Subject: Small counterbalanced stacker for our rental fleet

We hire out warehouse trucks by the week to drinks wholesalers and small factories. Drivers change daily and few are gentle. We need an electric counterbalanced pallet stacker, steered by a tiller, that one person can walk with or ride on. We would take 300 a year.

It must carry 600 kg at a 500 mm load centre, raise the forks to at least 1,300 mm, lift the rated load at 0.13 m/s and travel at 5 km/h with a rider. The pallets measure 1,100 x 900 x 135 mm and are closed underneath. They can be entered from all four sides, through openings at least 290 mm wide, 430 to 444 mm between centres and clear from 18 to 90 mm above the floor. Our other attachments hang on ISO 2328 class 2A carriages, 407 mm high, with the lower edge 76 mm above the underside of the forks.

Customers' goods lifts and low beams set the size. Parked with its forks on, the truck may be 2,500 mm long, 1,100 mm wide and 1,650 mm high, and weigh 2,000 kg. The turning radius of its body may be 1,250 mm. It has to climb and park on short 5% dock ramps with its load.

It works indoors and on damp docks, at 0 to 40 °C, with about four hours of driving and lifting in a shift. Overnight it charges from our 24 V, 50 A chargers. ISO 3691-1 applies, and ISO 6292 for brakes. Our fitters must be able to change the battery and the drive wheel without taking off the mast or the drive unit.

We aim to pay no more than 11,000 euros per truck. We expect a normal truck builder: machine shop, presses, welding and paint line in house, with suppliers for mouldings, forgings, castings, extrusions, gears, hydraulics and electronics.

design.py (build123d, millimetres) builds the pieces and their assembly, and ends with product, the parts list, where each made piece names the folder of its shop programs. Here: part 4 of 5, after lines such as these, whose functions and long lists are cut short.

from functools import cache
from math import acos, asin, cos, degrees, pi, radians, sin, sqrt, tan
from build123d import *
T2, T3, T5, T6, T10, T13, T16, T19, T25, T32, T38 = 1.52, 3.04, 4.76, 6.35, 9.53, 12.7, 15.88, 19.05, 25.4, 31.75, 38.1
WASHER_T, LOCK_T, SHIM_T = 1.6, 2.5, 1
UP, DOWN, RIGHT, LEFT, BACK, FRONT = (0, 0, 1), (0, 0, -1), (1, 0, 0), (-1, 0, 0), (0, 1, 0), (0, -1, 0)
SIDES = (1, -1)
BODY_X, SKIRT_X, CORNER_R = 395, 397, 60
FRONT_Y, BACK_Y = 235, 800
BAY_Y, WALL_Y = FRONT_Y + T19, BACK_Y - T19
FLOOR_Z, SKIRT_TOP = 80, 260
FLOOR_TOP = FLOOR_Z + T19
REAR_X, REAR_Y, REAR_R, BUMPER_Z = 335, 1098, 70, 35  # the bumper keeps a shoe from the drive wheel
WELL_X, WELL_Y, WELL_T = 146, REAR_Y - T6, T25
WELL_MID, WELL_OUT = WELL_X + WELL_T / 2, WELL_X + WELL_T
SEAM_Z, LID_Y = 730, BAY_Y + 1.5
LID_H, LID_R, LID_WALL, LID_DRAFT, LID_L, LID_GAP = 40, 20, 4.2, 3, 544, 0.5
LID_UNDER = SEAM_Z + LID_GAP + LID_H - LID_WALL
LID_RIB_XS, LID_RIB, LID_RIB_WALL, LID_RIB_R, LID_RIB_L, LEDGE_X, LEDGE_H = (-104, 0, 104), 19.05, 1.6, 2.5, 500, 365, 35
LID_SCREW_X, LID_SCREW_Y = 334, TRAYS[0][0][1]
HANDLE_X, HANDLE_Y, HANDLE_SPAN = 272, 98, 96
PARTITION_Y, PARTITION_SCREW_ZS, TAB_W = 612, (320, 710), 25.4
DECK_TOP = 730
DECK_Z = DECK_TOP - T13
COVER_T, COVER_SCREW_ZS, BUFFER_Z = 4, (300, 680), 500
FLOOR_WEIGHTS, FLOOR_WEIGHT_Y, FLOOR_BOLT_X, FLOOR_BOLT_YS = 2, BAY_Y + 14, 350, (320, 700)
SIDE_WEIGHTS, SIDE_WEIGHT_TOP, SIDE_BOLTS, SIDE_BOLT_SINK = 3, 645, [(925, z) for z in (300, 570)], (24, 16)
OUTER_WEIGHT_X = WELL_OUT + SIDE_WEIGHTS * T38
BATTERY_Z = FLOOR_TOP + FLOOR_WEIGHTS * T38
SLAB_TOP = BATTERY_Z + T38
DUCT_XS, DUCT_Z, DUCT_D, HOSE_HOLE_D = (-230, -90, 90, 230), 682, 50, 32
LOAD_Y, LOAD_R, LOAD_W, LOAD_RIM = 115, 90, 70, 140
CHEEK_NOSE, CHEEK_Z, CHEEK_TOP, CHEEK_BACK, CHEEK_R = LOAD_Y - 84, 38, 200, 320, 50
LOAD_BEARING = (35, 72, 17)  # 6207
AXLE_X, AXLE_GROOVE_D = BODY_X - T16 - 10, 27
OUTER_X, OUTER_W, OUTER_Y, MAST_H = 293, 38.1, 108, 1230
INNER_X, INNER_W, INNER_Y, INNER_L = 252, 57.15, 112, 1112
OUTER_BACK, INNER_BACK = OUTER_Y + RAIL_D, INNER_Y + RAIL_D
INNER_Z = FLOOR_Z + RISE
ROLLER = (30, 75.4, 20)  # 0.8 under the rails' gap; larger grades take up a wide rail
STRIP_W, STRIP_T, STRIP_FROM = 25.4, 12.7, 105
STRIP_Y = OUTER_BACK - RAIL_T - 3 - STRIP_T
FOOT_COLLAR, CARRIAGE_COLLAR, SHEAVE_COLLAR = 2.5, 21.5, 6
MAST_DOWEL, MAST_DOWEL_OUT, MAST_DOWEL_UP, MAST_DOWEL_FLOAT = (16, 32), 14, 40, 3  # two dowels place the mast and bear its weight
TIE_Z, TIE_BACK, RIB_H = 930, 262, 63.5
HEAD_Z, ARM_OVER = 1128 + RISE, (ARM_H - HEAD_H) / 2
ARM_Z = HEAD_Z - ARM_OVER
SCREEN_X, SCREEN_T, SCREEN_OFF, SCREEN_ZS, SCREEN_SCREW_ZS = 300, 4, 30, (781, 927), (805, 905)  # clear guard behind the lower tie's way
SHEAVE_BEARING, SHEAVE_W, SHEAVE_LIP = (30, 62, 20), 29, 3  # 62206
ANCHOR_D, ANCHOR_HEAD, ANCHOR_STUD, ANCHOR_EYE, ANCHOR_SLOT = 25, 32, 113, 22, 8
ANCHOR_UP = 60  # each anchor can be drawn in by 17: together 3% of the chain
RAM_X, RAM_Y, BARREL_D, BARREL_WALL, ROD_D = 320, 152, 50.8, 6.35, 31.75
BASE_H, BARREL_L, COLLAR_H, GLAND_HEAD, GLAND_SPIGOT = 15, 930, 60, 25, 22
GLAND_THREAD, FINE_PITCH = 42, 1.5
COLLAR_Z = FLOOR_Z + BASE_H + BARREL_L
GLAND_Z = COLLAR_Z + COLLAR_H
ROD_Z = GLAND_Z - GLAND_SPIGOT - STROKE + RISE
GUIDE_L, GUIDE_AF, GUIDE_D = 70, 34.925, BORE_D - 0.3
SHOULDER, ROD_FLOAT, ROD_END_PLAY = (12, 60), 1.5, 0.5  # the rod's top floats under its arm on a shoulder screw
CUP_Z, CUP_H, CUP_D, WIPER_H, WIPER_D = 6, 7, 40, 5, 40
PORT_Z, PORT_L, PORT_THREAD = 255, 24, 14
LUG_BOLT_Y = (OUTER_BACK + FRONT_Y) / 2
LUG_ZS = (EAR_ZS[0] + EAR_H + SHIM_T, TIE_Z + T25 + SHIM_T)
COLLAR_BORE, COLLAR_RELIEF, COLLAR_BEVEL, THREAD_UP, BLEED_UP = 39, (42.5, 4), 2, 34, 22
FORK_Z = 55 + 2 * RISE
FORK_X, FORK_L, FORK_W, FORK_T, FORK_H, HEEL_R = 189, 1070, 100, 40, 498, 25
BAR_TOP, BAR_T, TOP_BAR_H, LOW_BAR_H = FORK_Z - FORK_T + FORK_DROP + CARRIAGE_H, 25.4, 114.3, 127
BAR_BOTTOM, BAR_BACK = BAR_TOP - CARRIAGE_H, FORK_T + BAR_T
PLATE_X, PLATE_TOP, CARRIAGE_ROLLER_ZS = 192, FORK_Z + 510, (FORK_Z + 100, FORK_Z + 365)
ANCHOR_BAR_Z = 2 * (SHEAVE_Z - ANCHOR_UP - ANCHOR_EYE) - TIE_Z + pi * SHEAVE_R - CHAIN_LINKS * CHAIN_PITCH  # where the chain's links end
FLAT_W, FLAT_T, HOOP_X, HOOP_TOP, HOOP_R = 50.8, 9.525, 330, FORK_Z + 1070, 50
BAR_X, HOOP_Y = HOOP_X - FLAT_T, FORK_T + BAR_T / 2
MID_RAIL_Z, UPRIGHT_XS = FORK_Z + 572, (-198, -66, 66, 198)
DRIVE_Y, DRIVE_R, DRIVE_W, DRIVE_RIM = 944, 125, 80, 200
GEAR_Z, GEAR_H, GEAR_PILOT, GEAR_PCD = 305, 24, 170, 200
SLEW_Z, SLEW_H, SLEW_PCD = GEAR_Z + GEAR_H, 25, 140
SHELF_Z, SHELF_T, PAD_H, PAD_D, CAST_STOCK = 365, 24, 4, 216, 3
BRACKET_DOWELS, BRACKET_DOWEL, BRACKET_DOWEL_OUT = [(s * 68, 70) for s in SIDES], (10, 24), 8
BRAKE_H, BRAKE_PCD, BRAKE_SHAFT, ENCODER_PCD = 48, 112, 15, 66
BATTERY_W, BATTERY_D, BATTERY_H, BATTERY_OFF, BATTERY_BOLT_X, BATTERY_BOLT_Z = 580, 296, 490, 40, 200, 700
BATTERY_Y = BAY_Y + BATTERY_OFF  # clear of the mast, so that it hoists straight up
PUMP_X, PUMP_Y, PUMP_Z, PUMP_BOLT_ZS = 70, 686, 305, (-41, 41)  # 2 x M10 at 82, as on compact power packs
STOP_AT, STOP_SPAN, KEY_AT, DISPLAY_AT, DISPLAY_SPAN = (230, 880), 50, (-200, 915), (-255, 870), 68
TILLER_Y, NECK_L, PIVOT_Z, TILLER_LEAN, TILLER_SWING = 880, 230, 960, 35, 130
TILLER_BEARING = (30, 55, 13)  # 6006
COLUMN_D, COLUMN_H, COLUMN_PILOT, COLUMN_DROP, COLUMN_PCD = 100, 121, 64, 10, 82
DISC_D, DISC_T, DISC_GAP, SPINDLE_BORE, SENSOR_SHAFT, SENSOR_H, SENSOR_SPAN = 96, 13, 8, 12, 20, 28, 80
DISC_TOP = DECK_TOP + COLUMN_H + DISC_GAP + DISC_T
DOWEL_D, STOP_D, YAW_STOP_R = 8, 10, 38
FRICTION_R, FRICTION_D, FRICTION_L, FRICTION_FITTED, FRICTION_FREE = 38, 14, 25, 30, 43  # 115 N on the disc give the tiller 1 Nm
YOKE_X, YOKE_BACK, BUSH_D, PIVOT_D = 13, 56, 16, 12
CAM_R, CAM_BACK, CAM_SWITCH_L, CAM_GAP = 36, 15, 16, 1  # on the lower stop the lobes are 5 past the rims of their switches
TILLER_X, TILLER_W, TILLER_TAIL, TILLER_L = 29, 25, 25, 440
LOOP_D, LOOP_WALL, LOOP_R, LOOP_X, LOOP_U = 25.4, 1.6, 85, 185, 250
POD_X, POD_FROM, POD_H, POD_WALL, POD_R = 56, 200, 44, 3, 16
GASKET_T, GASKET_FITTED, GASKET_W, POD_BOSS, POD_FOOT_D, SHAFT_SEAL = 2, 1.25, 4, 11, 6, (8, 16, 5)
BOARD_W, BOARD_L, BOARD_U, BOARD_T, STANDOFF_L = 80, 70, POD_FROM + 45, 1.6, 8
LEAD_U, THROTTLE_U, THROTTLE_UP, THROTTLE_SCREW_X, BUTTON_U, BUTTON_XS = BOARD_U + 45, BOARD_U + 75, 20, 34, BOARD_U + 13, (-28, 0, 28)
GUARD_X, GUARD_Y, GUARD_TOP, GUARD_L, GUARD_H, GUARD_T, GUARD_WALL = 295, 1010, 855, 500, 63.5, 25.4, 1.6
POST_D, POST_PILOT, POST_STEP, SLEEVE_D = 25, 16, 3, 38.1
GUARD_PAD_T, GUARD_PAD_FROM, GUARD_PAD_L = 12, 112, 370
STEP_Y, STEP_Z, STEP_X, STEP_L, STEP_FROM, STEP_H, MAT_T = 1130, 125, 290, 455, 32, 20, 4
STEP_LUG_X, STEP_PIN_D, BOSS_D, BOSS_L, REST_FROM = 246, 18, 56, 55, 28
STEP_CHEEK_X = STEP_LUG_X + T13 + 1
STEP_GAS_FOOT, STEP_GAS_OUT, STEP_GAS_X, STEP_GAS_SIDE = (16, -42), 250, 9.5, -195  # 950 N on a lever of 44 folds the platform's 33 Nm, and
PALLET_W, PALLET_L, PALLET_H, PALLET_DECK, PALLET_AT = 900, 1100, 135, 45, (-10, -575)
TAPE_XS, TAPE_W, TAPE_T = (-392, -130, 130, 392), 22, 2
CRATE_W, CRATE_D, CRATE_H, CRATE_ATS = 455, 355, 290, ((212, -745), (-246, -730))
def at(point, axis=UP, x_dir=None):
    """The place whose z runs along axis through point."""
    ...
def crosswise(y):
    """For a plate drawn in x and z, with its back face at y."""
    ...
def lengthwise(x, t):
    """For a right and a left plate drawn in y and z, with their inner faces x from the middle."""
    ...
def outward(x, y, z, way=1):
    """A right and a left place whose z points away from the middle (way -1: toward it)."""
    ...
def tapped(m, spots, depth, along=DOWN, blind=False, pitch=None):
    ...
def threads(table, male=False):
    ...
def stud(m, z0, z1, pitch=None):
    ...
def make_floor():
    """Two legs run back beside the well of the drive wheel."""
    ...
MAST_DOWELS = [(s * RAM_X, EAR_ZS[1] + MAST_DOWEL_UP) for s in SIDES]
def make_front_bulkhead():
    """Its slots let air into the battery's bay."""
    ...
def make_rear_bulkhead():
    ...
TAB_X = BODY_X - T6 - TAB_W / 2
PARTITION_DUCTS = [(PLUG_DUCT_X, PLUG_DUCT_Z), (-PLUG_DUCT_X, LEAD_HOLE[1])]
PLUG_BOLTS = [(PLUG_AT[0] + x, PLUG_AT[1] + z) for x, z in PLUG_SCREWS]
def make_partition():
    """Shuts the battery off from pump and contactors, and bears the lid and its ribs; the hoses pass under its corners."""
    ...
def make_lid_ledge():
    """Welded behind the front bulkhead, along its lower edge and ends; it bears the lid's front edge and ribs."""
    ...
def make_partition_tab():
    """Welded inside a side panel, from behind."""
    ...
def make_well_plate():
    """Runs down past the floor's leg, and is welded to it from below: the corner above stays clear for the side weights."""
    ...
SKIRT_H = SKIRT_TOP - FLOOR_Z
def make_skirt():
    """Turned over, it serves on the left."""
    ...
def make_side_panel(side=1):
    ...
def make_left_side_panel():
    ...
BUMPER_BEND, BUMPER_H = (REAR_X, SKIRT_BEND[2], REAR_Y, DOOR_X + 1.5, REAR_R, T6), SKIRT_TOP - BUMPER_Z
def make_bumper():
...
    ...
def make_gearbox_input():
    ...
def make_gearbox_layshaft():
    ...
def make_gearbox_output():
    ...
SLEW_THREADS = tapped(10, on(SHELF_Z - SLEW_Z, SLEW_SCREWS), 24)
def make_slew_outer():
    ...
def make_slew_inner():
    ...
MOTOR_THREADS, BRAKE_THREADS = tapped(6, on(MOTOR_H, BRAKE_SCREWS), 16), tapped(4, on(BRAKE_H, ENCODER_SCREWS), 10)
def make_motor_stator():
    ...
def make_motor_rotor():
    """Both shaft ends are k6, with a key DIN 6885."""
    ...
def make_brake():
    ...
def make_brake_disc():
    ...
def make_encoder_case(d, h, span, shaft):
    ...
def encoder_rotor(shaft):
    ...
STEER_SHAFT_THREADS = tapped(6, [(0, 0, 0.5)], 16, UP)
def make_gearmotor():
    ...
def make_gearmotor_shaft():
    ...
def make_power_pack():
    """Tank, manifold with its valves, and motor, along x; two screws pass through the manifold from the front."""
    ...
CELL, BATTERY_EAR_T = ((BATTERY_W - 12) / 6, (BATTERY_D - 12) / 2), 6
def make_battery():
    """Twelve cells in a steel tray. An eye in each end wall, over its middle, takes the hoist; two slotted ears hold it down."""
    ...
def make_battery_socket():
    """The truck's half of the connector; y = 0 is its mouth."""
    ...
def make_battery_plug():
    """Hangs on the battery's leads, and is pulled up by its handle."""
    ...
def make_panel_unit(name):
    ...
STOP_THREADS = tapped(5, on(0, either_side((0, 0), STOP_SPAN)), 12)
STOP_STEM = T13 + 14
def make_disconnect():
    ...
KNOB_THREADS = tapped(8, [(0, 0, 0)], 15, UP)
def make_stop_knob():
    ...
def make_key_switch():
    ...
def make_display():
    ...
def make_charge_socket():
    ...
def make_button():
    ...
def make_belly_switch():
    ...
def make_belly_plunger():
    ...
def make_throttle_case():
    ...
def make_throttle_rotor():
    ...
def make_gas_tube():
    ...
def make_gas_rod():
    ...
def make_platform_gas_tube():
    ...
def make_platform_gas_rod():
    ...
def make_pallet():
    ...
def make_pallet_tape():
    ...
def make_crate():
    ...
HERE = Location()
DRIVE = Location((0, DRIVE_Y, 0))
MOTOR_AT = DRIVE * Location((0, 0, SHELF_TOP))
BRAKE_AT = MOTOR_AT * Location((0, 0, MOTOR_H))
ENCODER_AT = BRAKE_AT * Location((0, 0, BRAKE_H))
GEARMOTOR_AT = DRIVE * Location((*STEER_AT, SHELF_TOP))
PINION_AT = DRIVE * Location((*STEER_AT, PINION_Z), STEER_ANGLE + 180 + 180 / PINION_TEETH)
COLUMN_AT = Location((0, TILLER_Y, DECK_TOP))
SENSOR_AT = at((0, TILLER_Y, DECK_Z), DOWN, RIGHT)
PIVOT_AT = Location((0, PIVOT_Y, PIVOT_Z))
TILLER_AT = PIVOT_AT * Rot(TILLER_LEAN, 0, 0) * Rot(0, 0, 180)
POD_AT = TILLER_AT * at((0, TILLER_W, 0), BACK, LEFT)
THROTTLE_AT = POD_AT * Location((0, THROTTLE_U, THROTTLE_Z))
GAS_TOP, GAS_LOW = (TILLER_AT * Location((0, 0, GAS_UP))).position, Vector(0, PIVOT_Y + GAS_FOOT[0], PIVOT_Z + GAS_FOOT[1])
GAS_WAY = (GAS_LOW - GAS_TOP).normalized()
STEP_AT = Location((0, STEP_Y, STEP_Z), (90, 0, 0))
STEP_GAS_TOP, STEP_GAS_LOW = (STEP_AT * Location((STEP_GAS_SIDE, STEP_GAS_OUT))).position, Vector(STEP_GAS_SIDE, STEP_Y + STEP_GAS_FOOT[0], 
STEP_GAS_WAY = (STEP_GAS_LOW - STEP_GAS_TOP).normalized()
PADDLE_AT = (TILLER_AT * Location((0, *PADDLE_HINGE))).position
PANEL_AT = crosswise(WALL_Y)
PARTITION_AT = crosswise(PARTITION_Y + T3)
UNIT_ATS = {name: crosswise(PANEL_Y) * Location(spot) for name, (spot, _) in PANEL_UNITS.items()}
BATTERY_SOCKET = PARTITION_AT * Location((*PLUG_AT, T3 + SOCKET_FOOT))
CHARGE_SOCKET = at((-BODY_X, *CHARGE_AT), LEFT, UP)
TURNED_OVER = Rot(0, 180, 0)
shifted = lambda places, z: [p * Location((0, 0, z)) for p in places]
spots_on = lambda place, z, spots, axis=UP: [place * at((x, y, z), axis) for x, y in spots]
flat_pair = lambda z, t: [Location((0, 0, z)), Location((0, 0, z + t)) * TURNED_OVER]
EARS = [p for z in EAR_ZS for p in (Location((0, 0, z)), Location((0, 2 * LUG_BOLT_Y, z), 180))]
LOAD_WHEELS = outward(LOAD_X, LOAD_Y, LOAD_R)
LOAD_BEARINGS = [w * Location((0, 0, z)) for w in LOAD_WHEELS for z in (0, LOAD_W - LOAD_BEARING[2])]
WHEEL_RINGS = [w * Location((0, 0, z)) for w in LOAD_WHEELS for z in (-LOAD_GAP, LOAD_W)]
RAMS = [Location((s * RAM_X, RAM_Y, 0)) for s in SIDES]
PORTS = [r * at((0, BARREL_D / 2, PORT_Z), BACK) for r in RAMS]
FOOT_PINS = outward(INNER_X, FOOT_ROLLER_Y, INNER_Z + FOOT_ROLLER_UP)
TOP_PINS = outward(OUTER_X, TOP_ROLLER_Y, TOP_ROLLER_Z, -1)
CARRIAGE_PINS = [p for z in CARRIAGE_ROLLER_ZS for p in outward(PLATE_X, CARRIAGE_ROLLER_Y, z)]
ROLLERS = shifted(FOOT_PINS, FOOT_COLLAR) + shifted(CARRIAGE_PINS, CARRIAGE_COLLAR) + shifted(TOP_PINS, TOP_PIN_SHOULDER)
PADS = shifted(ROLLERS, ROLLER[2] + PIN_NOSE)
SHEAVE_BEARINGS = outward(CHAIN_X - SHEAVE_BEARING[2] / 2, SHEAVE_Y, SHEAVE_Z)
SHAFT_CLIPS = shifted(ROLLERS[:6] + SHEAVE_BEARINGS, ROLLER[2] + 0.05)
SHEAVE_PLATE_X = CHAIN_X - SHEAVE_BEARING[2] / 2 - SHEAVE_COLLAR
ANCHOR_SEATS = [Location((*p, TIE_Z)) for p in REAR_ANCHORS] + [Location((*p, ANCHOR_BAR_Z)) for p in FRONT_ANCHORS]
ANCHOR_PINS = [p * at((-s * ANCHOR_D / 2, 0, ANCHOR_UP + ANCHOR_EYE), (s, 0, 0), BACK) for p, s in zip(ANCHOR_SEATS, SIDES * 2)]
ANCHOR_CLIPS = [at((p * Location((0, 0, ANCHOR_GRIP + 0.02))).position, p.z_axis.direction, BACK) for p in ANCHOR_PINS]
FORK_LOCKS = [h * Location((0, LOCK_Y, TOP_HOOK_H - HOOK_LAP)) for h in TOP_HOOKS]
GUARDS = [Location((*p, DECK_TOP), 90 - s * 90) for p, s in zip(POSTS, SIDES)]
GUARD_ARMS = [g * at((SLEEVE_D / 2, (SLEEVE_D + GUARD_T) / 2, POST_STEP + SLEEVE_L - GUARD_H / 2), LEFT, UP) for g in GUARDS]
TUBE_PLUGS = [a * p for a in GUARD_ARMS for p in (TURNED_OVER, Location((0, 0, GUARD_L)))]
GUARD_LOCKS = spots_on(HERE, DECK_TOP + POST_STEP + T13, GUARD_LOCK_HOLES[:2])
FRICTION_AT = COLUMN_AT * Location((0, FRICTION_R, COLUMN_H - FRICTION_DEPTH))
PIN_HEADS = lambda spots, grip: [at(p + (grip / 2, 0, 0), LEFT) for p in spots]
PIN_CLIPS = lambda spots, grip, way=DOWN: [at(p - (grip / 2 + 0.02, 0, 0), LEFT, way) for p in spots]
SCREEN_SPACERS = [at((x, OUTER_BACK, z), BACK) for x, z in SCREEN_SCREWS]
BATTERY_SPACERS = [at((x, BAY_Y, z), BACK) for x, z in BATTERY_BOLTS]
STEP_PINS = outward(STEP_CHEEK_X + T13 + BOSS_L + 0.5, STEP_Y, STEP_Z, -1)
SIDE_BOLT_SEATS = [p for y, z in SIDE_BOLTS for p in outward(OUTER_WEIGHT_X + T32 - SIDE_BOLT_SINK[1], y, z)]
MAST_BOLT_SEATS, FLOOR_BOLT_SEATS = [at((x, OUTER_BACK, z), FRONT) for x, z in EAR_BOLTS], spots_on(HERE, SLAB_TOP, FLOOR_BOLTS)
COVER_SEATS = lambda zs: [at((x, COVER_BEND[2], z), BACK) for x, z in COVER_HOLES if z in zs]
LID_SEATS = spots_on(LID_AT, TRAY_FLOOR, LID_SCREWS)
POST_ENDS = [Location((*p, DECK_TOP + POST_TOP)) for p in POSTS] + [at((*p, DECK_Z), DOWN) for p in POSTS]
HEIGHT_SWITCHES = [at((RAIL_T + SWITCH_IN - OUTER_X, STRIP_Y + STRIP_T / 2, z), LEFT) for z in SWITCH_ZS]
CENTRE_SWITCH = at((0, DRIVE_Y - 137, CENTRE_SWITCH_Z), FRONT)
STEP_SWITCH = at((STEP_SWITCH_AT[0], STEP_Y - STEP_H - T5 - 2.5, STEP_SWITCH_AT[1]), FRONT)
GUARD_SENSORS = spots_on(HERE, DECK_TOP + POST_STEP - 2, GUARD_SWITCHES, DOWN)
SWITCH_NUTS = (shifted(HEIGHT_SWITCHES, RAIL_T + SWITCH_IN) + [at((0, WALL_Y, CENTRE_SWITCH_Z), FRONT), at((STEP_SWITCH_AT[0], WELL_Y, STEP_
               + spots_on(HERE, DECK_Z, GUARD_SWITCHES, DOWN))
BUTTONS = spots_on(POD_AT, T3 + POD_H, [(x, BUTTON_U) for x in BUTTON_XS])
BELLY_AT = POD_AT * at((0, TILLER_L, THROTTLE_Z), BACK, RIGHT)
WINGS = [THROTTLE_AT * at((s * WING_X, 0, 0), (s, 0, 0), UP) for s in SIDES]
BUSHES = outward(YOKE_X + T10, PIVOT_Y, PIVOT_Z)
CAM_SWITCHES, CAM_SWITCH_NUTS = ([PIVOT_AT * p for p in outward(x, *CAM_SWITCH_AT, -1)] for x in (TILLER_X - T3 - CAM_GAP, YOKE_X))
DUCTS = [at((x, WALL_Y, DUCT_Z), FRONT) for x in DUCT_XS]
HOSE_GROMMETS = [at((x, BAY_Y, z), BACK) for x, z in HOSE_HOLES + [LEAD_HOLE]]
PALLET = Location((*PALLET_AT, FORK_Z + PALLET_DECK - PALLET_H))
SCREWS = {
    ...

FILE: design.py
    "Handle screw": ("ISO7380 M5x12", spots_on(LID_AT, LID_H - LID_WALL, HANDLE_SCREWS, DOWN)),
    "Lid screw": ("DIN653 M6x12", LID_SEATS),
}


def each(places, piece):
    return [place * piece for place in places]


def screws(name):
    return each(SCREWS[name][1], make_screw(SCREWS[name][0]))


if __name__ == "__main__":
    assembly = Compound(children=[
        Location((0, 0, FLOOR_Z)) * make_floor(),  # Floor-1
        crosswise(BAY_Y) * make_front_bulkhead(),  # Front bulkhead-1
        crosswise(BACK_Y) * make_rear_bulkhead(),  # Rear bulkhead-1
        *each(lengthwise(WELL_X, WELL_T), make_well_plate()),  # Well plate
        *each(flat_pair(FLOOR_Z, SKIRT_H), make_skirt()),  # Skirt
        HERE * make_side_panel(),  # Side panel-1
        HERE * make_left_side_panel(),  # Left side panel-1
        *each(flat_pair(BUMPER_Z, BUMPER_H), make_bumper()),  # Bumper
        crosswise(REAR_Y) * make_wheel_door(),  # Wheel door-1
        crosswise(BAY_Y + T13) * make_lid_ledge(),  # Lid ledge-1
        *each([LID_AT * Location((0, LID_SCREW_Y, 0), turn) for turn in (0, 180)], make_lid_bracket()),  # Lid bracket
        *each([crosswise(PARTITION_Y + T3 + T6) * Location((s * TAB_X, 0)) for s in SIDES], make_partition_tab()),  # Partition tab
        PARTITION_AT * make_partition(),  # Partition-1
        *each(spots_on(PARTITION_AT, T3, PARTITION_DUCTS), make_grommet(DUCT_D, T3)),  # Partition grommet
        *each(lengthwise(BODY_X - T16, T16), make_inner_cheek()),  # Inner cheek
        HERE * make_outer_cheek(),  # Outer cheek-1
        HERE * make_left_outer_cheek(),  # Left outer cheek-1
        *each(flat_pair(CHEEK_TOP, T10), make_wheel_hood()),  # Wheel hood
        *each(lengthwise(STEP_LUG_X, T13), make_platform_lug()),  # Platform lug
        *each([Location((s * (REST_X - T25), STEP_Y + REST_FROM, REST_Z)) for s in SIDES], make_rest_bar()),  # Rest bar
        *each([Location((STEP_GAS_SIDE, STEP_Y, STEP_Z)) * p for p in lengthwise(STEP_GAS_X, T6)], make_spring_lug()),  # Spring lug
        *each([at((x, FRONT_Y - MAST_DOWEL_OUT, z), BACK) for x, z in MAST_DOWELS], make_dowel(*MAST_DOWEL)),  # Mast dowel
        *each([at((x, BACK_Y + BRACKET_DOWEL_OUT, SHELF_Z + z), FRONT) for x, z in BRACKET_DOWELS], make_dowel(*BRACKET_DOWEL)),  # Bracket dowel
        *each([Location((0, 0, FLOOR_TOP + k * T38)) for k in range(FLOOR_WEIGHTS)], make_floor_weight()),  # Floor weight
        Location((0, 0, BATTERY_Z)) * make_battery_tray(),  # Battery tray-1
        *each([Location((0, POCKET_Y, SLAB_TOP), -90 * s) for s in SIDES], make_battery_guide()),  # Battery guide
        *each([p for k in range(SIDE_WEIGHTS) for p in lengthwise(WELL_OUT + k * T38, T38)], make_side_weight()),  # Side weight
        *each([at((s * OUTER_WEIGHT_X, (1 - s) * OUTER_WEIGHT_MID, 0), (s, 0, 0), (0, s, 0)) for s in SIDES], make_outer_weight()),  # Outer weight
        *each(flat_pair(FLOOR_Z - T38, T38), make_heel_weight()),  # Heel weight
        Location((0, 0, FLOOR_Z - T38)) * make_keel_weight(),  # Keel weight-1
        *each(MAST_BOLT_SEATS + FLOOR_BOLT_SEATS + SIDE_BOLT_SEATS, make_ring(13, 19.5, LOCK_T)),  # Lock washer
        *each(LOAD_WHEELS, make_load_hub()),  # Load hub
        *each(LOAD_WHEELS, make_tyre(LOAD_R, LOAD_W, LOAD_RIM)),  # Load tyre
        *each(LOAD_WHEELS, tyre_band(LOAD_W, LOAD_RIM)),  # Load tyre band
        *each(LOAD_BEARINGS, inner_ring(*LOAD_BEARING)),  # Wheel bearing inner
        *each(LOAD_BEARINGS, outer_ring(*LOAD_BEARING)),  # Wheel bearing outer
        *each(shifted(LOAD_WHEELS, LOAD_BEARING[2]), make_wheel_spacer()),  # Wheel spacer
        *each(WHEEL_RINGS, make_wheel_ring()),  # Wheel ring
        *each(outward(AXLE_X, LOAD_Y, LOAD_R), make_load_axle()),  # Load axle
        *each(lengthwise(BODY_X - T16 - T5, T5), make_keeper()),  # Keeper
        rail_places(OUTER_X, OUTER_Y, FLOOR_Z)[0] * make_outer_rail(),  # Outer rail-1
        rail_places(OUTER_X, OUTER_Y, FLOOR_Z)[1] * make_left_outer_rail(),  # Left outer rail-1
        Location((0, 0, FLOOR_Z - T19)) * make_foot_plate(),  # Foot plate-1
        *each(EARS[:2], make_mast_ear()),  # Mast ear
        EARS[2] * make_upper_ear(),  # Upper ear-1
        EARS[3] * make_left_upper_ear(),  # Left upper ear-1
        Location((0, 0, TIE_Z)) * make_chain_tie(),  # Chain tie-1
        Location((0, TIE_BACK, TIE_Z)) * make_tie_rib(),  # Tie rib-1
        crosswise(OUTER_Y + 10) * make_plate_bracket(),  # Plate bracket-1
        crosswise(OUTER_Y + 10 - T6) * make_load_plate(),  # Load plate-1
        *each(SCREEN_SPACERS, make_spacer(6, SCREEN_OFF, 12)),  # Mast guard spacer
        crosswise(OUTER_BACK + SCREEN_OFF + SCREEN_T) * make_mast_guard(),  # Mast guard-1
        *each(TOP_PINS, make_top_pin()),  # Top pin
        rail_places(INNER_X, INNER_Y, INNER_Z)[0] * make_inner_rail(),  # Inner rail-1
        rail_places(INNER_X, INNER_Y, INNER_Z)[1] * make_left_inner_rail(),  # Left inner rail-1
        *each([Location((s * (INNER_X + STRIP_W / 2), STRIP_Y, INNER_Z + STRIP_FROM)) for s in SIDES], make_track_strip()),  # Track strip
        Location((0, INNER_BACK, HEAD_Z)) * make_head_beam(),  # Head beam-1
        Location((RAM_X, 0, ARM_Z)) * make_head_arm(),  # Head arm-1
        Location((-RAM_X, 0, ARM_Z)) * make_left_head_arm(),  # Left head arm-1
        Location((0, INNER_BACK, INNER_Z + LOW_TIE_MID)) * make_lower_tie(),  # Lower tie-1
        *each(lengthwise(SHEAVE_PLATE_X - T19, T19), make_sheave_plate()),  # Sheave plate
        *each(shifted(SHEAVE_BEARINGS, -SHEAVE_COLLAR), make_sheave_pin()),  # Sheave pin
        *each(shifted(SHEAVE_BEARINGS, -SHEAVE_LIP), make_sheave()),  # Sheave
        *each(SHEAVE_BEARINGS, inner_ring(*SHEAVE_BEARING)),  # Sheave bearing inner
        *each(SHEAVE_BEARINGS, outer_ring(*SHEAVE_BEARING)),  # Sheave bearing outer
        *each(shifted(SHEAVE_BEARINGS, SHEAVE_BEARING[2] + 0.05), make_clip(55, CLIP_62[0], 2, 12)),  # Bore clip
        *each(FOOT_PINS, make_roller_pin()),  # Foot pin
        *each(CARRIAGE_PINS, make_carriage_pin()),  # Carriage pin
        *each(ROLLERS, inner_ring(*ROLLER)),  # Roller inner
        *each(ROLLERS, outer_ring(*ROLLER)),  # Roller
        *each(SHAFT_CLIPS, make_clip(CLIP_30[0], 37, 1.5, 4)),  # Shaft clip
        *each(shifted(ROLLERS[6:], ROLLER[2] + 0.05), make_clip(CRESCENT[0], 34.5, 1.5, 24.7)),  # Top pin clip
        *each(shifted(PADS, -PAD_HOLE[1]), make_ring(*PAD_SHIM)),  # Pad shim
        *each(PADS, make_thrust_pad()),  # Thrust pad
        *each([p * at((0, 0, ANCHOR_UP + ANCHOR_EYE), RIGHT, BACK) for p in ANCHOR_SEATS], make_chain_end()),  # Chain end
        *each(shifted(ANCHOR_SEATS, ANCHOR_UP), make_chain_anchor()),  # Chain anchor
        *each(shifted(ANCHOR_SEATS, T25) + shifted(ANCHOR_SEATS, -14.8), make_nut(16, 14.8)),  # Anchor nut
        *each(shifted(ANCHOR_SEATS, -22.8), make_nut(16, 8)),  # Anchor locknut
        *each(ANCHOR_PINS, make_anchor_pin()),  # Anchor pin
        *each(ANCHOR_CLIPS, make_clip(E_CLIP_4[0], 9, 0.7, 3.3)),  # Anchor pin clip
        *each(shifted(RAMS, FLOOR_Z), make_ram_base()),  # Ram base
        *each(shifted(RAMS, FLOOR_Z + BASE_H), make_ram_barrel()),  # Ram barrel
        *each(shifted(RAMS, COLLAR_Z), make_ram_collar()),  # Ram collar
        *each(PORTS, make_ram_port()),  # Ram port
        *each(shifted(RAMS, LUG_ZS[0]), make_ram_lug()),  # Ram lug
        *each([r * p for r, p in zip(RAMS, flat_pair(LUG_ZS[1], T10))], make_ram_steady()),  # Ram steady
        *each(shifted(RAMS, GLAND_Z), make_ram_gland()),  # Ram gland
        *each(shifted(RAMS, GLAND_Z - O_RING_DOWN), make_o_ring()),  # Gland O-ring
        *each(shifted(RAMS, GLAND_Z + CUP_Z + 0.5), make_ring(ROD_D - 0.7, CUP_D + 0.5, CUP_H - 1.2)),  # Rod seal
        *each(shifted(RAMS, GLAND_Z + GLAND_HEAD - WIPER_H), make_ring(ROD_D - 0.7, WIPER_D + 0.4, WIPER_H + 2)),  # Rod wiper
        *each(shifted(RAMS, ROD_Z), make_ram_rod()),  # Ram rod
        *each(shifted(RAMS, ROD_Z - GUIDE_L), make_ram_guide()),  # Ram guide
        *each(shifted(PORTS, PORT_L), make_burst_valve()),  # Burst valve
        *each([r * at((0, BARREL_D / 2 + 2.2, COLLAR_Z + BLEED_UP), BACK) for r in RAMS], make_bleed_plug()),  # Bleed plug
        *each([Location((s * RAM_X, LUG_BOLT_Y, z - SHIM_T)) for s in SIDES for z in LUG_ZS], make_ring(10.1, 16, SHIM_T)),  # Lug shim
        Location((0, FORK_T, BAR_TOP)) * make_top_bar(),  # Top bar-1
        Location((0, FORK_T, BAR_BOTTOM)) * TURNED_OVER * make_lower_bar(),  # Lower bar-1
        *each(lengthwise(PLATE_X - T19, T19), make_roller_plate()),  # Roller plate
        Location((0, BAR_BACK, ANCHOR_BAR_Z)) * make_anchor_bar(),  # Anchor bar-1
        *each([Location((s * FORK_X, 0, FORK_Z)) for s in SIDES], make_fork()),  # Fork
        *each(FORK_LOCKS, make_fork_pin()),  # Fork lock pin
        Location((0, HOOP_Y, BAR_BOTTOM)) * make_backrest_hoop(),  # Backrest hoop-1
        Location((0, HOOP_Y, MID_RAIL_Z)) * make_backrest_rail(),  # Backrest rail-1
        *each([Location((x, HOOP_Y, MID_RAIL_Z + FLAT_T)) for x in UPRIGHT_XS], make_backrest_upright()),  # Backrest upright
        DRIVE * Location((0, 0, SHELF_Z)) * make_drive_bracket(),  # Drive bracket-1
        DRIVE * make_gearbox(),  # Gearbox-1
        DRIVE * make_gearbox_input(),  # Gearbox input-1
        DRIVE * LAY * make_gearbox_layshaft(),  # Gearbox layshaft-1
        DRIVE * AXLE * make_gearbox_output(),  # Gearbox output-1
        DRIVE * AXLE * make_drive_hub(),  # Drive hub-1
        DRIVE * AXLE * Location((0, 0, -DRIVE_W / 2)) * make_tyre(DRIVE_R, DRIVE_W, DRIVE_RIM),  # Drive tyre-1
        DRIVE * AXLE * Location((0, 0, -DRIVE_W / 2)) * tyre_band(DRIVE_W, DRIVE_RIM),  # Drive tyre band-1
        DRIVE * Location((0, 0, GEAR_Z)) * make_ring_gear(),  # Ring gear-1
        DRIVE * Location((0, 0, SLEW_Z)) * make_slew_outer(),  # Slewing ring outer-1
        DRIVE * Location((0, 0, SLEW_Z)) * make_slew_inner(),  # Slewing ring inner-1
        MOTOR_AT * make_motor_stator(),  # Traction stator-1
        MOTOR_AT * make_motor_rotor(),  # Traction rotor-1
        BRAKE_AT * make_brake(),  # Brake-1
        BRAKE_AT * make_brake_disc(),  # Brake disc-1
        ENCODER_AT * make_encoder_case(52, 20, ENCODER_PCD, BRAKE_SHAFT),  # Encoder-1
        ENCODER_AT * Location((0, 0, 7)) * encoder_rotor(BRAKE_SHAFT),  # Encoder rotor-1
        GEARMOTOR_AT * make_gearmotor(),  # Steering motor-1
        PINION_AT * make_gearmotor_shaft(),  # Steering shaft-1
        PINION_AT * make_key(),  # Pinion key-1
        PINION_AT * make_steering_pinion(),  # Steering pinion-1
        PINION_AT * Location((0, 0, -WASHER_T)) * make_ring(6.4, 18, WASHER_T),  # Pinion washer-1
        Location((PUMP_X, PUMP_Y, PUMP_Z)) * make_power_pack(),  # Power pack-1
        Location((0, BATTERY_Y, BATTERY_Z)) * make_battery(),  # Battery-1
        *each(BATTERY_SPACERS, make_spacer(10, BATTERY_OFF, 19)),  # Battery spacer
        CHARGE_SOCKET * make_charge_socket(),  # Charging socket-1
        PANEL_AT * make_heat_plate(),  # Heat plate-1
        UNIT_ATS["Traction controller"] * make_panel_unit("Traction controller"),  # Traction controller-1
        UNIT_ATS["Steering controller"] * make_panel_unit("Steering controller"),  # Steering controller-1
        UNIT_ATS["Main contactor"] * make_panel_unit("Main contactor"),  # Main contactor-1
        UNIT_ATS["Pump contactor"] * make_panel_unit("Pump contactor"),  # Pump contactor-1
        UNIT_ATS["Fuse block"] * make_panel_unit("Fuse block"),  # Fuse block-1
        UNIT_ATS["Main fuse"] * make_panel_unit("Main fuse"),  # Main fuse-1
        BATTERY_SOCKET * make_battery_socket(),  # Battery socket-1
        BATTERY_SOCKET * make_battery_plug(),  # Battery plug-1
        *each(spots_on(PARTITION_AT, 0, PLUG_BOLTS, DOWN), make_nut(6, 5.2, 10)),  # Plug nut
        UNIT_ATS["Horn"] * make_panel_unit("Horn"),  # Horn-1
        *each(HEIGHT_SWITCHES + [CENTRE_SWITCH, STEP_SWITCH] + GUARD_SENSORS, make_proximity_switch(12, 40)),  # Proximity switch
        *each(SWITCH_NUTS, make_nut(12, 6)),  # Switch nut
        *each(DUCTS, make_grommet(DUCT_D)),  # Cable grommet
        *each(HOSE_GROMMETS, make_grommet(HOSE_HOLE_D)),  # Hose grommet
        Location((0, 0, DECK_Z)) * make_deck(),  # Deck-1
        Location((*STOP_AT, DECK_Z)) * make_disconnect(),  # Emergency disconnect-1
        Location((*STOP_AT, DECK_Z + STOP_STEM)) * make_stop_knob(),  # Stop knob-1
        Location((*KEY_AT, DECK_TOP)) * make_key_switch(),  # Key switch-1
        Location((*DISPLAY_AT, DECK_TOP)) * make_display(),  # Display-1
        COLUMN_AT * make_tiller_column(),  # Tiller column-1
        *each([COLUMN_AT * Location((0, 0, z)) for z in (-COLUMN_DROP, COLUMN_H - TILLER_BEARING[2])], inner_ring(*TILLER_BEARING)),  # Tiller bearing inner
        *each([COLUMN_AT * Location((0, 0, z)) for z in (-COLUMN_DROP, COLUMN_H - TILLER_BEARING[2])], outer_ring(*TILLER_BEARING)),  # Tiller bearing outer
        COLUMN_AT * make_tiller_spindle(),  # Tiller spindle-1
        FRICTION_AT * make_friction_spring(),  # Friction spring-1
        FRICTION_AT * Location((0, 0, FRICTION_FITTED)) * make_friction_pad(),  # Friction pad-1
        Location((0, TILLER_Y, DISC_TOP)) * make_tiller_neck(),  # Tiller neck-1
        COLUMN_AT * Location((0, 0, SPINDLE_CLIP - 1.55)) * make_clip(CLIP_30[0], 37, 1.5, 4),  # Spindle clip-1

        *each(spots_on(COLUMN_AT, COLUMN_H - DOWEL_IN, YAW_STOPS) + spots_on(COLUMN_AT, COLUMN_H + 1, [(0, -YAW_STOP_R)]), make_dowel(STOP_D, DOWEL_L)),  # Stop dowel
        SENSOR_AT * make_encoder_case(56, SENSOR_H, SENSOR_SPAN, SENSOR_SHAFT),  # Tiller sensor-1
        SENSOR_AT * Location((0, 0, 12)) * encoder_rotor(SENSOR_SHAFT),  # Tiller sensor rotor-1
        *each([PIVOT_AT * p for p in lengthwise(YOKE_X, T10)], make_yoke_cheek()),  # Yoke cheek
        *each(BUSHES, make_flanged_bush()),  # Tiller bush
        *each(CAM_SWITCHES, make_proximity_switch(8, CAM_SWITCH_L)),  # Tiller switch
        *each(CAM_SWITCH_NUTS, make_nut(8, 4)),  # Tiller switch nut
        TILLER_AT * make_tiller_arm(),  # Tiller arm-1
        TILLER_AT * crosswise(-TILLER_W) * make_tiller_back(),  # Tiller back-1
        *each([TILLER_AT * at((s * TILLER_X, 0, LOOP_U), BACK, (s, 0, 0)) for s in SIDES], make_grip_loop()),  # Grip loop
        PIVOT_AT * at((TILLER_GRIP / 2, 0, 0), LEFT) * make_tiller_pin(),  # Tiller pin-1
        PIVOT_AT * at((-TILLER_GRIP / 2 - 0.02, 0, 0), LEFT, DOWN) * make_clip(E_CLIP_10[0], 20, 1.2, 8.3),  # Tiller pin clip-1
        *each(PIN_HEADS([GAS_TOP], TILLER_GRIP), make_spring_pin()),  # Spring pin
        *each(PIN_HEADS([PADDLE_AT], PADDLE_GRIP), make_paddle_pin()),  # Paddle pin
        *each(PIN_HEADS([STEP_GAS_TOP, STEP_GAS_LOW], STEP_GAS_GRIP), make_platform_spring_pin()),  # Platform spring pin
        *each(PIN_CLIPS([GAS_TOP], TILLER_GRIP) + PIN_CLIPS([PADDLE_AT], PADDLE_GRIP) + PIN_CLIPS([STEP_GAS_TOP, STEP_GAS_LOW], STEP_GAS_GRIP, FRONT), make_clip(E_CLIP_7[0], 14, 0.9, 5.8)),  # Spring pin clip
        at(GAS_LOW + (22.5, 0, 0), LEFT) * make_dowel(DOWEL_D, 45),  # Spring dowel-1
        at(GAS_TOP, GAS_WAY, RIGHT) * make_gas_tube(),  # Gas spring tube-1
        at(GAS_LOW, -GAS_WAY, RIGHT) * make_gas_rod(),  # Gas spring rod-1
        POD_AT * make_head_plate(),  # Head plate-1
        *each(spots_on(POD_AT, 0, STANDOFFS), make_ring(3, 4.2, STANDOFF_L)),  # Standoff
        POD_AT * Location((0, BOARD_U, STANDOFF_L)) * make_tiller_board(),  # Tiller board-1
        POD_AT * Location((0, 0, T3)) * make_head_gasket(),  # Head gasket-1
        POD_AT * make_head_shell(),  # Head shell-1
        *each(BUTTONS, make_button()),  # Button
        BELLY_AT * make_belly_switch(),  # Belly switch-1
        BELLY_AT * make_belly_plunger(),  # Belly plunger-1
        TILLER_AT * make_belly_paddle(),  # Belly paddle-1
        *each(shifted(BUTTONS + [BELLY_AT], -POD_WALL - 3), make_nut(BUTTON_D, 3, 19)),  # Button nut
        POD_AT * Location((0, LEAD_U, T3)) * make_lead_grommet(),  # Lead grommet-1
        THROTTLE_AT * make_throttle_case(),  # Throttle-1
        THROTTLE_AT * at((0, 0, 0), RIGHT, BACK) * make_throttle_rotor(),  # Throttle rotor-1
        THROTTLE_AT * at((0, 0, 0), RIGHT, BACK) * make_throttle_shaft(),  # Throttle shaft-1
        *each([THROTTLE_AT * p for p in outward(POD_X, 0, 0, -1)], make_shaft_seal()),  # Throttle seal
        *each(WINGS, make_throttle_wing()),  # Throttle wing
        *each(GUARDS, make_guard_post()),  # Guard post
        *each(POST_ENDS + shifted(BATTERY_SPACERS, BATTERY_OFF + BATTERY_EAR_T), make_ring(10.5, 28, 4)),  # Post washer
        *each(shifted(GUARDS, POST_STEP), make_guard_sleeve()),  # Guard sleeve
        *each([Location(post) * p for post, p in zip(POSTS, flat_pair(DECK_TOP + POST_STEP, T13))], make_guard_quadrant()),  # Guard quadrant
        *each(GUARD_ARMS, make_guard_arm()),  # Guard arm
        *each(shifted(GUARD_ARMS, GUARD_PAD_FROM), make_guard_pad()),  # Guard pad
        *each(shifted(GUARDS, POST_STEP + SLEEVE_L - GUARD_H - T6), make_guard_gusset()),  # Guard gusset
        *each(TUBE_PLUGS, make_tube_plug()),  # Tube plug
        *each(GUARD_LOCKS, make_index_bolt(12)),  # Guard lock
        *each(GUARD_LOCKS, make_index_pin(T13 + POST_STEP + LOCK_IN)),  # Guard lock pin
        STEP_AT * make_platform(),  # Platform-1
        *each([STEP_AT * p for p in lengthwise(STEP_CHEEK_X, T13)], make_platform_cheek()),  # Platform cheek
        *each(outward(STEP_CHEEK_X + T13, STEP_Y, STEP_Z), make_platform_boss()),  # Platform boss
        STEP_AT * Location((0, 0, STEP_H + T5)) * make_platform_mat(),  # Platform mat-1
        *each([STEP_AT * Location((STEP_GAS_SIDE, 0)) * p for p in lengthwise(STEP_GAS_X, T6)], make_spring_ear()),  # Spring ear
        at(STEP_GAS_TOP, STEP_GAS_WAY, RIGHT) * make_platform_gas_tube(),  # Platform spring tube-1
        at(STEP_GAS_LOW, -STEP_GAS_WAY, RIGHT) * make_platform_gas_rod(),  # Platform spring rod-1
        *each(STEP_PINS, make_platform_pin()),  # Platform pin
        *each([p * Location((0, 0, STEP_GRIP + 0.02), -90 * s) for p, s in zip(STEP_PINS, (-1, 1))], make_clip(E_CLIP_12[0], 23, 1.3, 10.4)),  # Platform pin clip
        HERE * make_rear_cover(),  # Rear cover-1
        *each(shifted(COVER_SEATS([BUFFER_Z]), WASHER_T), make_buffer()),  # Platform buffer
        *each(COVER_SEATS(COVER_SCREW_ZS) + COVER_SEATS([BUFFER_Z]) + shifted(SCREEN_SPACERS, SCREEN_OFF + SCREEN_T), make_ring(6.4, 18, WASHER_T)),  # Cover washer
        LID_AT * make_lid(),  # Lid-1
        *each([at((x, LID_Y, LID_UNDER - LID_RIB / 2), BACK, RIGHT) for x in LID_RIB_XS], make_lid_rib()),  # Lid rib
        LID_AT * Location((HANDLE_X, HANDLE_Y, LID_H)) * make_handle(),  # Handle-1
        PALLET * make_pallet(),  # Pallet-1
        *each([PALLET * Location((x, 0, PALLET_H)) for x in TAPE_XS], make_pallet_tape()),  # Pallet tape
        *each(spots_on(HERE, FORK_Z + PALLET_DECK, CRATE_ATS), make_crate()),  # Crate
        *screws("Floor bolt"),  # Floor bolt
        *screws("Side bolt"),  # Side bolt
        *screws("Heel bolt"),  # Heel bolt
        *screws("Keel bolt"),  # Keel bolt
        *screws("Door screw"),  # Door screw
        *screws("Keeper screw"),  # Keeper screw
        *screws("Mast bolt"),  # Mast bolt
        *screws("Top pin screw"),  # Top pin screw
        *screws("Tie screw"),  # Tie screw
        *screws("Carriage stop"),  # Carriage stop
        *screws("Lug screw"),  # Lug screw
        *screws("Rod screw"),  # Rod screw
        *screws("Chain keeper"),  # Chain keeper
        *screws("Mast guard screw"),  # Mast guard screw
        *screws("Guide screw"),  # Guide screw
        *screws("Plate screw"),  # Plate screw
        *screws("Top plate screw"),  # Top plate screw
        *screws("Backrest bolt"),  # Backrest bolt
        *screws("Pump screw"),  # Pump screw
        *screws("Unit screw"),  # Unit screw
        *screws("Panel screw"),  # Panel screw
        *screws("Battery screw"),  # Battery screw
        *screws("Partition screw"),  # Partition screw
        *screws("Plug screw"),  # Plug screw
        *screws("Socket screw"),  # Socket screw
        *screws("Wheel screw"),  # Wheel screw
        *screws("Gear screw"),  # Gear screw
        *screws("Slew screw"),  # Slew screw
        *screws("Motor screw"),  # Motor screw
        *screws("Brake screw"),  # Brake screw
        *screws("Encoder screw"),  # Encoder screw
        *screws("Bracket bolt"),  # Bracket bolt
        *screws("Pinion screw"),  # Pinion screw
        *screws("Gearmotor screw"),  # Gearmotor screw
        *screws("Column screw"),  # Column screw
        *screws("Sensor screw"),  # Sensor screw
        *screws("Throttle screw"),  # Throttle screw
        *screws("Wing screw"),  # Wing screw
        *screws("Board screw"),  # Board screw
        *screws("Shell screw"),  # Shell screw
        *screws("Post screw"),  # Post screw
        *screws("Guard stop"),  # Guard stop
        *screws("Disconnect screw"),  # Disconnect screw
        *screws("Display screw"),  # Display screw
        *screws("Deck screw"),  # Deck screw
        *screws("Cover screw"),  # Cover screw
        *screws("Handle screw"),  # Handle screw
        *screws("Lid screw"),  # Lid screw
    ])

    # ============================================================ product
    def c(name, *numbers):
        return [f"{name}-{k}" for k in numbers]

    def one(*names):
        return [f"{name}-1" for name in names]

    def two(*names):
        return [copy for name in names for copy in c(name, 1, 2)]

    def upto(name, count):
        return c(name, *range(1, count + 1))

    def all_screws(*names):
        return [copy for name in names for copy in upto(name, len(SCREWS[name][1]))]

    def made(material, finish, *names):
        return {name: {"folder": name.lower().replace(" ", "_"), "material": material, "finish": finish} for name in names}

    def bought(what, finish, grams=None, **more):
        return {"bought": what, "finish": finish, **({"grams": grams} if grams else {}), **more}

    S235, S355, C45, ALLOY = "mild steel S235", "structural steel S355", "steel C45", "alloy steel 42CrMo4"
    BLACK, ORANGE, ZINC, STEEL = "#141416 paint", "#d23c14 paint", "zinc steel", "steel"
    DARK, GREY, CAST = "black plastic", "dark grey paint", "aluminium"
    GEARBOX = "helical-bevel gearbox 28:1 for 250 wheels, 420 Nm, sealed and filled with oil"
    MOTOR = "AC traction motor 24 V 1.5 kW, 3000 rpm, 4.8 Nm, 12 Nm peak, with thermistor"
    GEARMOTOR = "DC gear motor 24 V 300 W, 40:1, 70 rpm, 32 Nm, 62 Nm peak, with encoder"
    BRAKE, ENCODER = "spring-applied disc brake 24 V 25 W, 11 Nm", "hollow-shaft encoder with clamp ring, 5 V, 64 pulses"
    LOAD_TYRE, DRIVE_TYRE = (f"press-on tyre {size}, polyurethane bonded to a steel band" for size in ("180 x 70 x 140", "250 x 80 x 200"))
    SLEW, SENSOR = "sealed four-point slewing bearing 100 x 220 x 36", "hollow-shaft angle sensor with clamp ring, 5 V, two channels"
    MAST_ROLLER, GAS_SPRING = "sealed mast roller bearing 30 x 75.4 x 20, graded in steps of 0.3", "gas spring 6/15, stroke 100, 400 N, with eyes"
    STEP_SPRING = "gas spring 10/22, stroke 80, 950 N, damped over its whole stroke, with eyes"
    FORK = f"forged fork ISO 2328 class 2A, {FORK_W} x {FORK_T} x {FORK_L}, 1000 kg at 500, proof- and crack-tested to ISO 2330, with hooks and sprung latch pin"
    GUARD_BOLT = "short sprung index bolt M16 x 1.5, pin 10, stroke 12"
    BELLY = "plunger switch M16 x 1, 24 V 1 A, changeover contact with positive opening, stroke 8, sprung 10 N, IP67 with panel seal"
    THROTTLE = "spring-centred throttle sensor 5 V with neutral switch, for a 3/8 in hexagon through-shaft"

    pieces = {
        **made(S355, BLACK, "Floor", "Front bulkhead", "Rear bulkhead", "Well plate", "Inner cheek", "Wheel hood", "Platform lug", "Rest bar", "Spring lug", "Spring ear", "Deck",
               "Outer rail", "Left outer rail", "Foot plate", "Mast ear", "Upper ear", "Left upper ear", "Chain tie", "Tie rib", "Plate bracket",
               "Inner rail", "Left inner rail", "Track strip", "Head beam", "Head arm", "Left head arm", "Lower tie", "Sheave plate", "Sheave pin", "Foot pin",
               "Ram base", "Ram barrel", "Ram collar", "Ram port", "Ram lug", "Ram steady", "Top bar", "Lower bar", "Roller plate", "Anchor bar", "Carriage pin",
               "Tiller column", "Tiller spindle", "Tiller neck", "Yoke cheek", "Platform cheek", "Platform boss", "Bumper", "Wheel door"),
        **made(S235, BLACK, "Skirt", "Outer cheek", "Left outer cheek", "Floor weight", "Side weight", "Outer weight", "Heel weight", "Keel weight", "Battery tray", "Battery guide", "Lid ledge", "Lid rib", "Load hub", "Drive hub",
               "Backrest hoop", "Backrest rail", "Backrest upright", "Tiller arm", "Tiller back", "Grip loop", "Head plate",
               "Guard sleeve", "Guard quadrant", "Guard gusset", "Guard arm", "Platform", "Partition"),
        **made(S235, ORANGE, "Side panel", "Left side panel", "Lid bracket", "Partition tab"),
        **made(S235, ZINC, "Keeper", "Wheel spacer", "Wheel ring"),
        **made(C45, ZINC, "Load axle", "Top pin", "Tiller pin", "Platform pin", "Guard post"),
        **made("ductile iron", "blackened steel", "Ram gland"),
        **made(C45, "blackened steel", "Sheave", "Ring gear", "Steering pinion"),
        **made(ALLOY, "blackened steel", "Chain anchor"),
        **made("hardened shaft steel", "chrome", "Ram rod"),
        **made("brass C360", "brass", "Ram guide", "Throttle shaft"),
        **made("ductile iron", GREY, "Drive bracket"),
        **made("aluminium 6061-T6", "aluminium", "Heat plate", "Load plate"),
        **made("acetal (POM)", DARK, "Thrust pad", "Friction pad"),
        **made("spring steel", STEEL, "Friction spring"),
        **made("PC", "clear", "Mast guard"),
        **made("ABS", "#d23c14 plastic", "Lid", "Rear cover"),
        **made("ASA", BLACK, "Head shell"),
        **made("ASA", DARK, "Throttle wing"),
        **made("ASA", "red plastic", "Belly paddle"),
        **made("foam", "black rubber", "Guard pad", "Head gasket"),
        **made("rubber", "black rubber", "Platform mat"),
        **made("FR4", "green plastic", "Tiller board"),
        **{name: bought(standard, "blackened steel" if "ISO4762" in standard else ZINC) for name, (standard, _) in SCREWS.items()},
        "Lock washer": bought("wedge lock washer pair 13 x 19.5 x 2.5", ZINC),
        "Lug shim": bought("shim rings DIN 988 10 x 16, stacked to suit", STEEL),
        "Pad shim": bought("shim rings DIN 988 13 x 19, stacked to suit", STEEL),
        "Bleed plug": bought("taper plug DIN 906 M8 x 1, with sealant", ZINC, 2, threads=stud(8, 0, -8, 1)),
        "Pinion washer": bought("large washer DIN 9021 6.4", ZINC),
        "Post washer": bought("heavy washer DIN 6340 10.5", ZINC),
        "Anchor nut": bought("ISO4032 M16", ZINC),
        "Anchor locknut": bought("ISO4035 M16", ZINC),
        "Switch nut": bought("ISO4035 M12x1", ZINC),
        "Tiller switch nut": bought("ISO4035 M8x1", ZINC),
        "Spring pin": bought("grooved clevis pin 8 x 62", ZINC, 27),
        "Cover washer": bought("large washer DIN 9021 6.4", ZINC),
        "Button nut": bought("panel nut M16 x 1", "nickel", 3, threads=threads(tapped(BUTTON_D, [(0, 0, 3)], 3, pitch=1))),
        "Lead grommet": bought(f"sealing grommet IP67 for a {LEAD_D} hole and a {LEAD_CABLE} cable", "black rubber", material="rubber NBR"),
        "Anchor pin": bought("hardened anchor pin for leaf chain LH1023, 6 x 29, with head and groove, 33 kN", STEEL, 8, material=ALLOY),
        "Anchor pin clip": bought("DIN6799 4", "blackened steel"),
        "Rod screw": bought("shoulder screw ISO 7379 12 x 60 M10", "blackened steel", 80, threads=stud(10, -SHOULDER[1], -SHOULDER[1] - 16)),
        "Mast dowel": bought("ISO2338 {}x{}".format(*MAST_DOWEL), STEEL),
        "Bracket dowel": bought("ISO2338 {}x{}".format(*BRACKET_DOWEL), STEEL),
        "Mast guard spacer": bought(f"hexagon spacer M6 x {SCREEN_OFF}, male and female", ZINC, 28, threads=stud(6, 0, -10) + threads(spacer_thread(6, SCREEN_OFF))),
        "Battery spacer": bought(f"hexagon spacer M10 x {BATTERY_OFF}, male and female", ZINC, 88, threads=stud(10, 0, -10) + threads(spacer_thread(10, BATTERY_OFF))),
        "Plug nut": bought("ISO4032 M6", ZINC),
        "Paddle pin": bought("grooved clevis pin 8 x 72", ZINC, 30),
        "Platform spring pin": bought("grooved clevis pin 8 x 36", ZINC, 16),
        "Stop dowel": bought(f"ISO2338 {STOP_D}x{DOWEL_L}", STEEL),
        "Spring dowel": bought(f"ISO2338 {DOWEL_D}x45", STEEL),
        "Standoff": bought(f"STANDOFF M3x{STANDOFF_L}", ZINC),
        "Pinion key": bought("parallel key DIN 6885 5 x 5 x 18", STEEL),
        "Top pin clip": bought("crescent circlip 30 x 1.5, fitted from the side", "blackened steel", material="spring steel", flexible=True),
        "Platform pin clip": bought("DIN6799 12", "blackened steel"),
        "Tiller pin clip": bought("DIN6799 10", "blackened steel"),
        "Spring pin clip": bought("DIN6799 7", "blackened steel"),
        **{name: bought(f"circlip DIN {size}", "blackened steel", material="spring steel", flexible=True) for name, size in
           (("Shaft clip", "471 30 x 1.5"), ("Spindle clip", "471 30 x 1.5"), ("Bore clip", "472 62 x 2"))},
        "Load tyre": bought(LOAD_TYRE, "#c8641e plastic", 690, material="TPU"),
        "Load tyre band": bought(LOAD_TYRE, "blackened steel", 1000, material="mild steel S235"),
        "Drive tyre": bought(DRIVE_TYRE, "#c8641e plastic", 1440, material="TPU"),
        "Drive tyre band": bought(DRIVE_TYRE, "blackened steel", 1630, material="mild steel S235"),
        "Wheel bearing inner": bought("ball bearing 6207-2RS", STEEL, 100),
        "Wheel bearing outer": bought("ball bearing 6207-2RS", STEEL, 190),
        "Sheave bearing inner": bought("ball bearing 62206-2RS", STEEL, 85),
        "Sheave bearing outer": bought("ball bearing 62206-2RS", STEEL, 155),
        "Tiller bearing inner": bought("ball bearing 6006-2RS", STEEL, 45),
        "Tiller bearing outer": bought("ball bearing 6006-2RS", STEEL, 75),
        "Roller inner": bought(MAST_ROLLER, STEEL, 130),
        "Roller": bought(MAST_ROLLER, STEEL, 400),
        "Tiller bush": bought("flanged sintered bronze bush 12 x 16", "bronze", 12, material="sintered bronze"),
        "Chain end": bought("end links of a leaf chain LH1023 (BL523), pitch 15.875, 33 kN", "blackened steel", 50),
        "Gland O-ring": bought(f"ORING {O_RING[0]}x{O_RING[1]}", "black rubber", material="rubber NBR"),
        "Rod seal": bought("polyurethane U-cup rod seal 31.75 x 40 x 6, 400 bar", "blue plastic", 3, material="TPU"),  # its U is drawn solid
        "Rod wiper": bought("metal-cased rod wiper 31.75 x 40 x 5/7", "black rubber", 5, material="rubber NBR"),
        "Burst valve": bought("hose-burst valve M14 x 1.5 with face seal, closing at 6 l/min, 315 bar", ZINC, 50, threads=stud(PORT_THREAD, 0, -11, FINE_PITCH)),
        "Power pack": bought("hydraulic power pack 24 V 3 kW, 4 l tank, with check and lowering valves, pressure-compensated lowering regulator 8 l/min, relief valve set to 115 bar", GREY, 19000),
        "Fork": bought(FORK, BLACK, 44000, material=ALLOY),
        "Fork lock pin": bought(FORK, ZINC, 70),
        "Gearbox": bought(GEARBOX, GREY, 21000, threads=threads(GEARBOX_THREADS)),
        "Gearbox input": bought(GEARBOX, STEEL, 450),
        "Gearbox layshaft": bought(GEARBOX, STEEL, 1800),
        "Gearbox output": bought(GEARBOX, STEEL, 3200, threads=threads(OUTPUT_THREADS)),
        "Slewing ring outer": bought(SLEW, STEEL, 2600),
        "Slewing ring inner": bought(SLEW, STEEL, 3600, threads=threads(SLEW_THREADS)),
        "Traction stator": bought(MOTOR, CAST, 13000, threads=threads(MOTOR_THREADS)),
        "Traction rotor": bought(MOTOR, STEEL, 7000),
        "Brake": bought(BRAKE, ZINC, 3200, threads=threads(BRAKE_THREADS)),
        "Brake disc": bought(BRAKE, GREY, 200),
        "Encoder": bought(ENCODER, DARK, 90),
        "Encoder rotor": bought(ENCODER, STEEL, 15),
        "Steering motor": bought(GEARMOTOR, BLACK, 4700),
        "Steering shaft": bought(GEARMOTOR, STEEL, 180, threads=threads(STEER_SHAFT_THREADS)),
        "Battery": bought("lead-acid traction battery 24 V 270 Ah in a steel tray", GREY, 245000),
        "Traction controller": bought("AC traction controller 24 V 200 A with CAN and coil drivers", DARK, 1700),
        "Steering controller": bought("DC steering controller 24 V 50 A with CAN", DARK, 600),
        "Main contactor": bought("DC contactor 24 V 400 A", DARK, 800),
        "Pump contactor": bought("DC contactor 24 V 200 A", DARK, 430),
        "Main fuse": bought("strip fuse 300 A in a covered holder", DARK, 160),
        "Fuse block": bought("fuse block with two buses: fuses 160 A, 200 A and 40 A on one, 10 A and 50 A on the other", DARK, 520),
        "Charging socket": bought("panel charging socket 24 V 50 A with pilot contact and cap", DARK, 120),
        "Battery socket": bought("keyed battery connector 350 A, 450 A peak, truck's half", "red plastic", 350),
        "Battery plug": bought("keyed battery connector 350 A, 450 A peak, battery's half with pull handle and sprung contacts", "red plastic", 430),
        "Horn": bought("disc horn 24 V 1.5 A", BLACK, 200),
        "Emergency disconnect": bought("emergency disconnect switch 48 V 400 A", DARK, 700, threads=threads(STOP_THREADS) + stud(8, STOP_STEM + 12, STOP_STEM)),
        "Stop knob": bought("red mushroom knob M8", "red plastic", 25, threads=threads(KNOB_THREADS)),
        "Key switch": bought("key switch 24 V 10 A, M20 x 1.5", "chrome", 70, threads=stud(20, 0, -T13, FINE_PITCH)),
        "Display": bought("charge and hour display 24 V with CAN, 52 mm", DARK, 110),
        "Proximity switch": bought("inductive proximity switch M12 x 1, 24 V, range 4 mm", "nickel", 25, threads=stud(12, 0, 40, 1)),
        "Tiller switch": bought("short inductive proximity switch M8 x 1, 24 V, range 2 mm", "nickel", 8, threads=stud(8, 0, CAM_SWITCH_L, 1)),
        "Tiller sensor": bought(SENSOR, DARK, 110),
        "Tiller sensor rotor": bought(SENSOR, STEEL, 20),
        "Throttle": bought(THROTTLE, DARK, 70),
        "Throttle rotor": bought(THROTTLE, DARK, 10, material="acetal (POM)"),
        "Throttle seal": bought("rotary lip seal {} x {} x {} without spring, greased".format(*SHAFT_SEAL), "black rubber", 2, material="rubber NBR"),
        "Button": bought("push button M16 x 1, 24 V 1 A, IP67 with panel seal", "grey plastic", 8, threads=stud(BUTTON_D, 0, -14, 1)),
        "Belly switch": bought(BELLY, "nickel", 18, threads=stud(BUTTON_D, 0, -14, 1)),
        "Belly plunger": bought(BELLY, STEEL, 6),
        "Gas spring tube": bought(GAS_SPRING, BLACK, 90),
        "Gas spring rod": bought(GAS_SPRING, "chrome", 45),
        "Platform spring tube": bought(STEP_SPRING, BLACK, 260),
        "Platform spring rod": bought(STEP_SPRING, "chrome", 110),
        "Guard lock": bought(GUARD_BOLT, ZINC, 24, threads=stud(16, 0, -12, FINE_PITCH)),
        "Guard lock pin": bought(GUARD_BOLT, "blackened steel", 50),
        "Cable grommet": bought(f"grommet for a {DUCT_D} hole", "black rubber", material="rubber EPDM"),
        "Partition grommet": bought(f"sheet grommet for a {DUCT_D} hole", "black rubber", material="rubber EPDM"),
        "Hose grommet": bought(f"grommet for a {HOSE_HOLE_D} hole", "black rubber", material="rubber NBR"),
        "Tube plug": bought("ribbed tube plug 63.5 x 25.4", DARK, material="LDPE"),
        "Platform buffer": bought("rubber buffer 25 x 8 with stud M6", "black rubber", 12, threads=stud(6, 0, -16)),
        "Lid screw": bought("captive knurled thumb screw M6 x 12, head as DIN 653", "blackened steel", 19, threads=stud(6, 0, -12)),
        "Handle": bought(f"bar handle, {HANDLE_SPAN} between its holes", "chrome", 120, threads=threads(HANDLE_THREADS)),
        "Pallet": bought("plastic pallet 1100 x 900", "#18181a plastic", 14000, prop=True),
        "Pallet tape": bought("anti-slip strip of the pallet", "#9a9a96 plastic", 50, prop=True),
        "Crate": bought("bottle crate for 20 bottles", "#f2c410 plastic", 1900, prop=True),
    }
    pieces["Left outer rail"]["threads"] = threads(outer_rail_holes(-1))
    pieces["Ram collar"]["threads"] = threads(COLLAR_THREAD + BLEED_HOLES)
    pieces["Ram gland"]["threads"] = stud(GLAND_THREAD, -GLAND_SPIGOT, -GLAND_RELIEF[1], FINE_PITCH)

    HANDS = ((1, "right", ""), (2, "left", "Left "))
    handed = lambda name, prefix: f"{(prefix + name).capitalize()}-1"

    bodies = {
        "chassis": ["Floor-1"],
        "inner mast": one("Inner rail", "Left inner rail", "Head beam", "Head arm", "Left head arm", "Lower tie")
        + two("Track strip", "Sheave plate", "Sheave pin", "Sheave bearing inner", "Foot pin", "Roller inner", "Pad shim", "Thrust pad", "Ram rod", "Ram guide")
        + c("Shaft clip", 1, 2, 7, 8) + all_screws("Rod screw", "Guide screw", "Tie screw", "Carriage stop", "Chain keeper"),
        "carriage": one("Top bar", "Lower bar", "Anchor bar", "Backrest hoop", "Backrest rail") + two("Roller plate") + upto("Backrest upright", 4) + upto("Carriage pin", 4)
        + [copy for name in ("Roller inner", "Shaft clip", "Pad shim", "Thrust pad") for copy in c(name, 3, 4, 5, 6)]
        + [copy for name in ("Chain anchor", "Chain end", "Anchor locknut", "Anchor pin", "Anchor pin clip") for copy in c(name, 3, 4)] + c("Anchor nut", 3, 4, 7, 8) + all_screws("Backrest bolt"),
        **{f"{hand} fork": c("Fork", k) for k, hand, _ in HANDS},
        **{f"{hand} lock": c("Fork lock pin", k) for k, hand, _ in HANDS},
        "cargo": one("Pallet") + two("Crate") + upto("Pallet tape", 4),
        "battery plug": one("Battery plug"),
        **{f"roller {k}": c("Roller", k) for k in range(1, 9)},
        **{f"{hand} sheave": c("Sheave", k) + c("Sheave bearing outer", k) + c("Bore clip", k) for k, hand, _ in HANDS},
        **{f"{hand} wheel": c("Load hub", k) + c("Load tyre", k) + c("Load tyre band", k) + c("Wheel bearing outer", 2 * k - 1, 2 * k) for k, hand, _ in HANDS},
        "swivel": one("Gearbox", "Ring gear", "Slewing ring outer") + all_screws("Gear screw"),
        "drive wheel": one("Gearbox output", "Drive hub", "Drive tyre", "Drive tyre band") + all_screws("Wheel screw"),
        "layshaft": one("Gearbox layshaft"),
        "rotor": one("Traction rotor", "Gearbox input", "Brake disc", "Encoder rotor"),
        "pinion": one("Steering shaft", "Pinion key", "Steering pinion", "Pinion washer", "Pinion screw"),
        "yoke": one("Tiller spindle", "Tiller neck", "Spindle clip", "Tiller sensor rotor", "Spring dowel") + two("Tiller switch", "Tiller switch nut", "Yoke cheek", "Tiller bush", "Tiller bearing inner") + ["Stop dowel-3"],
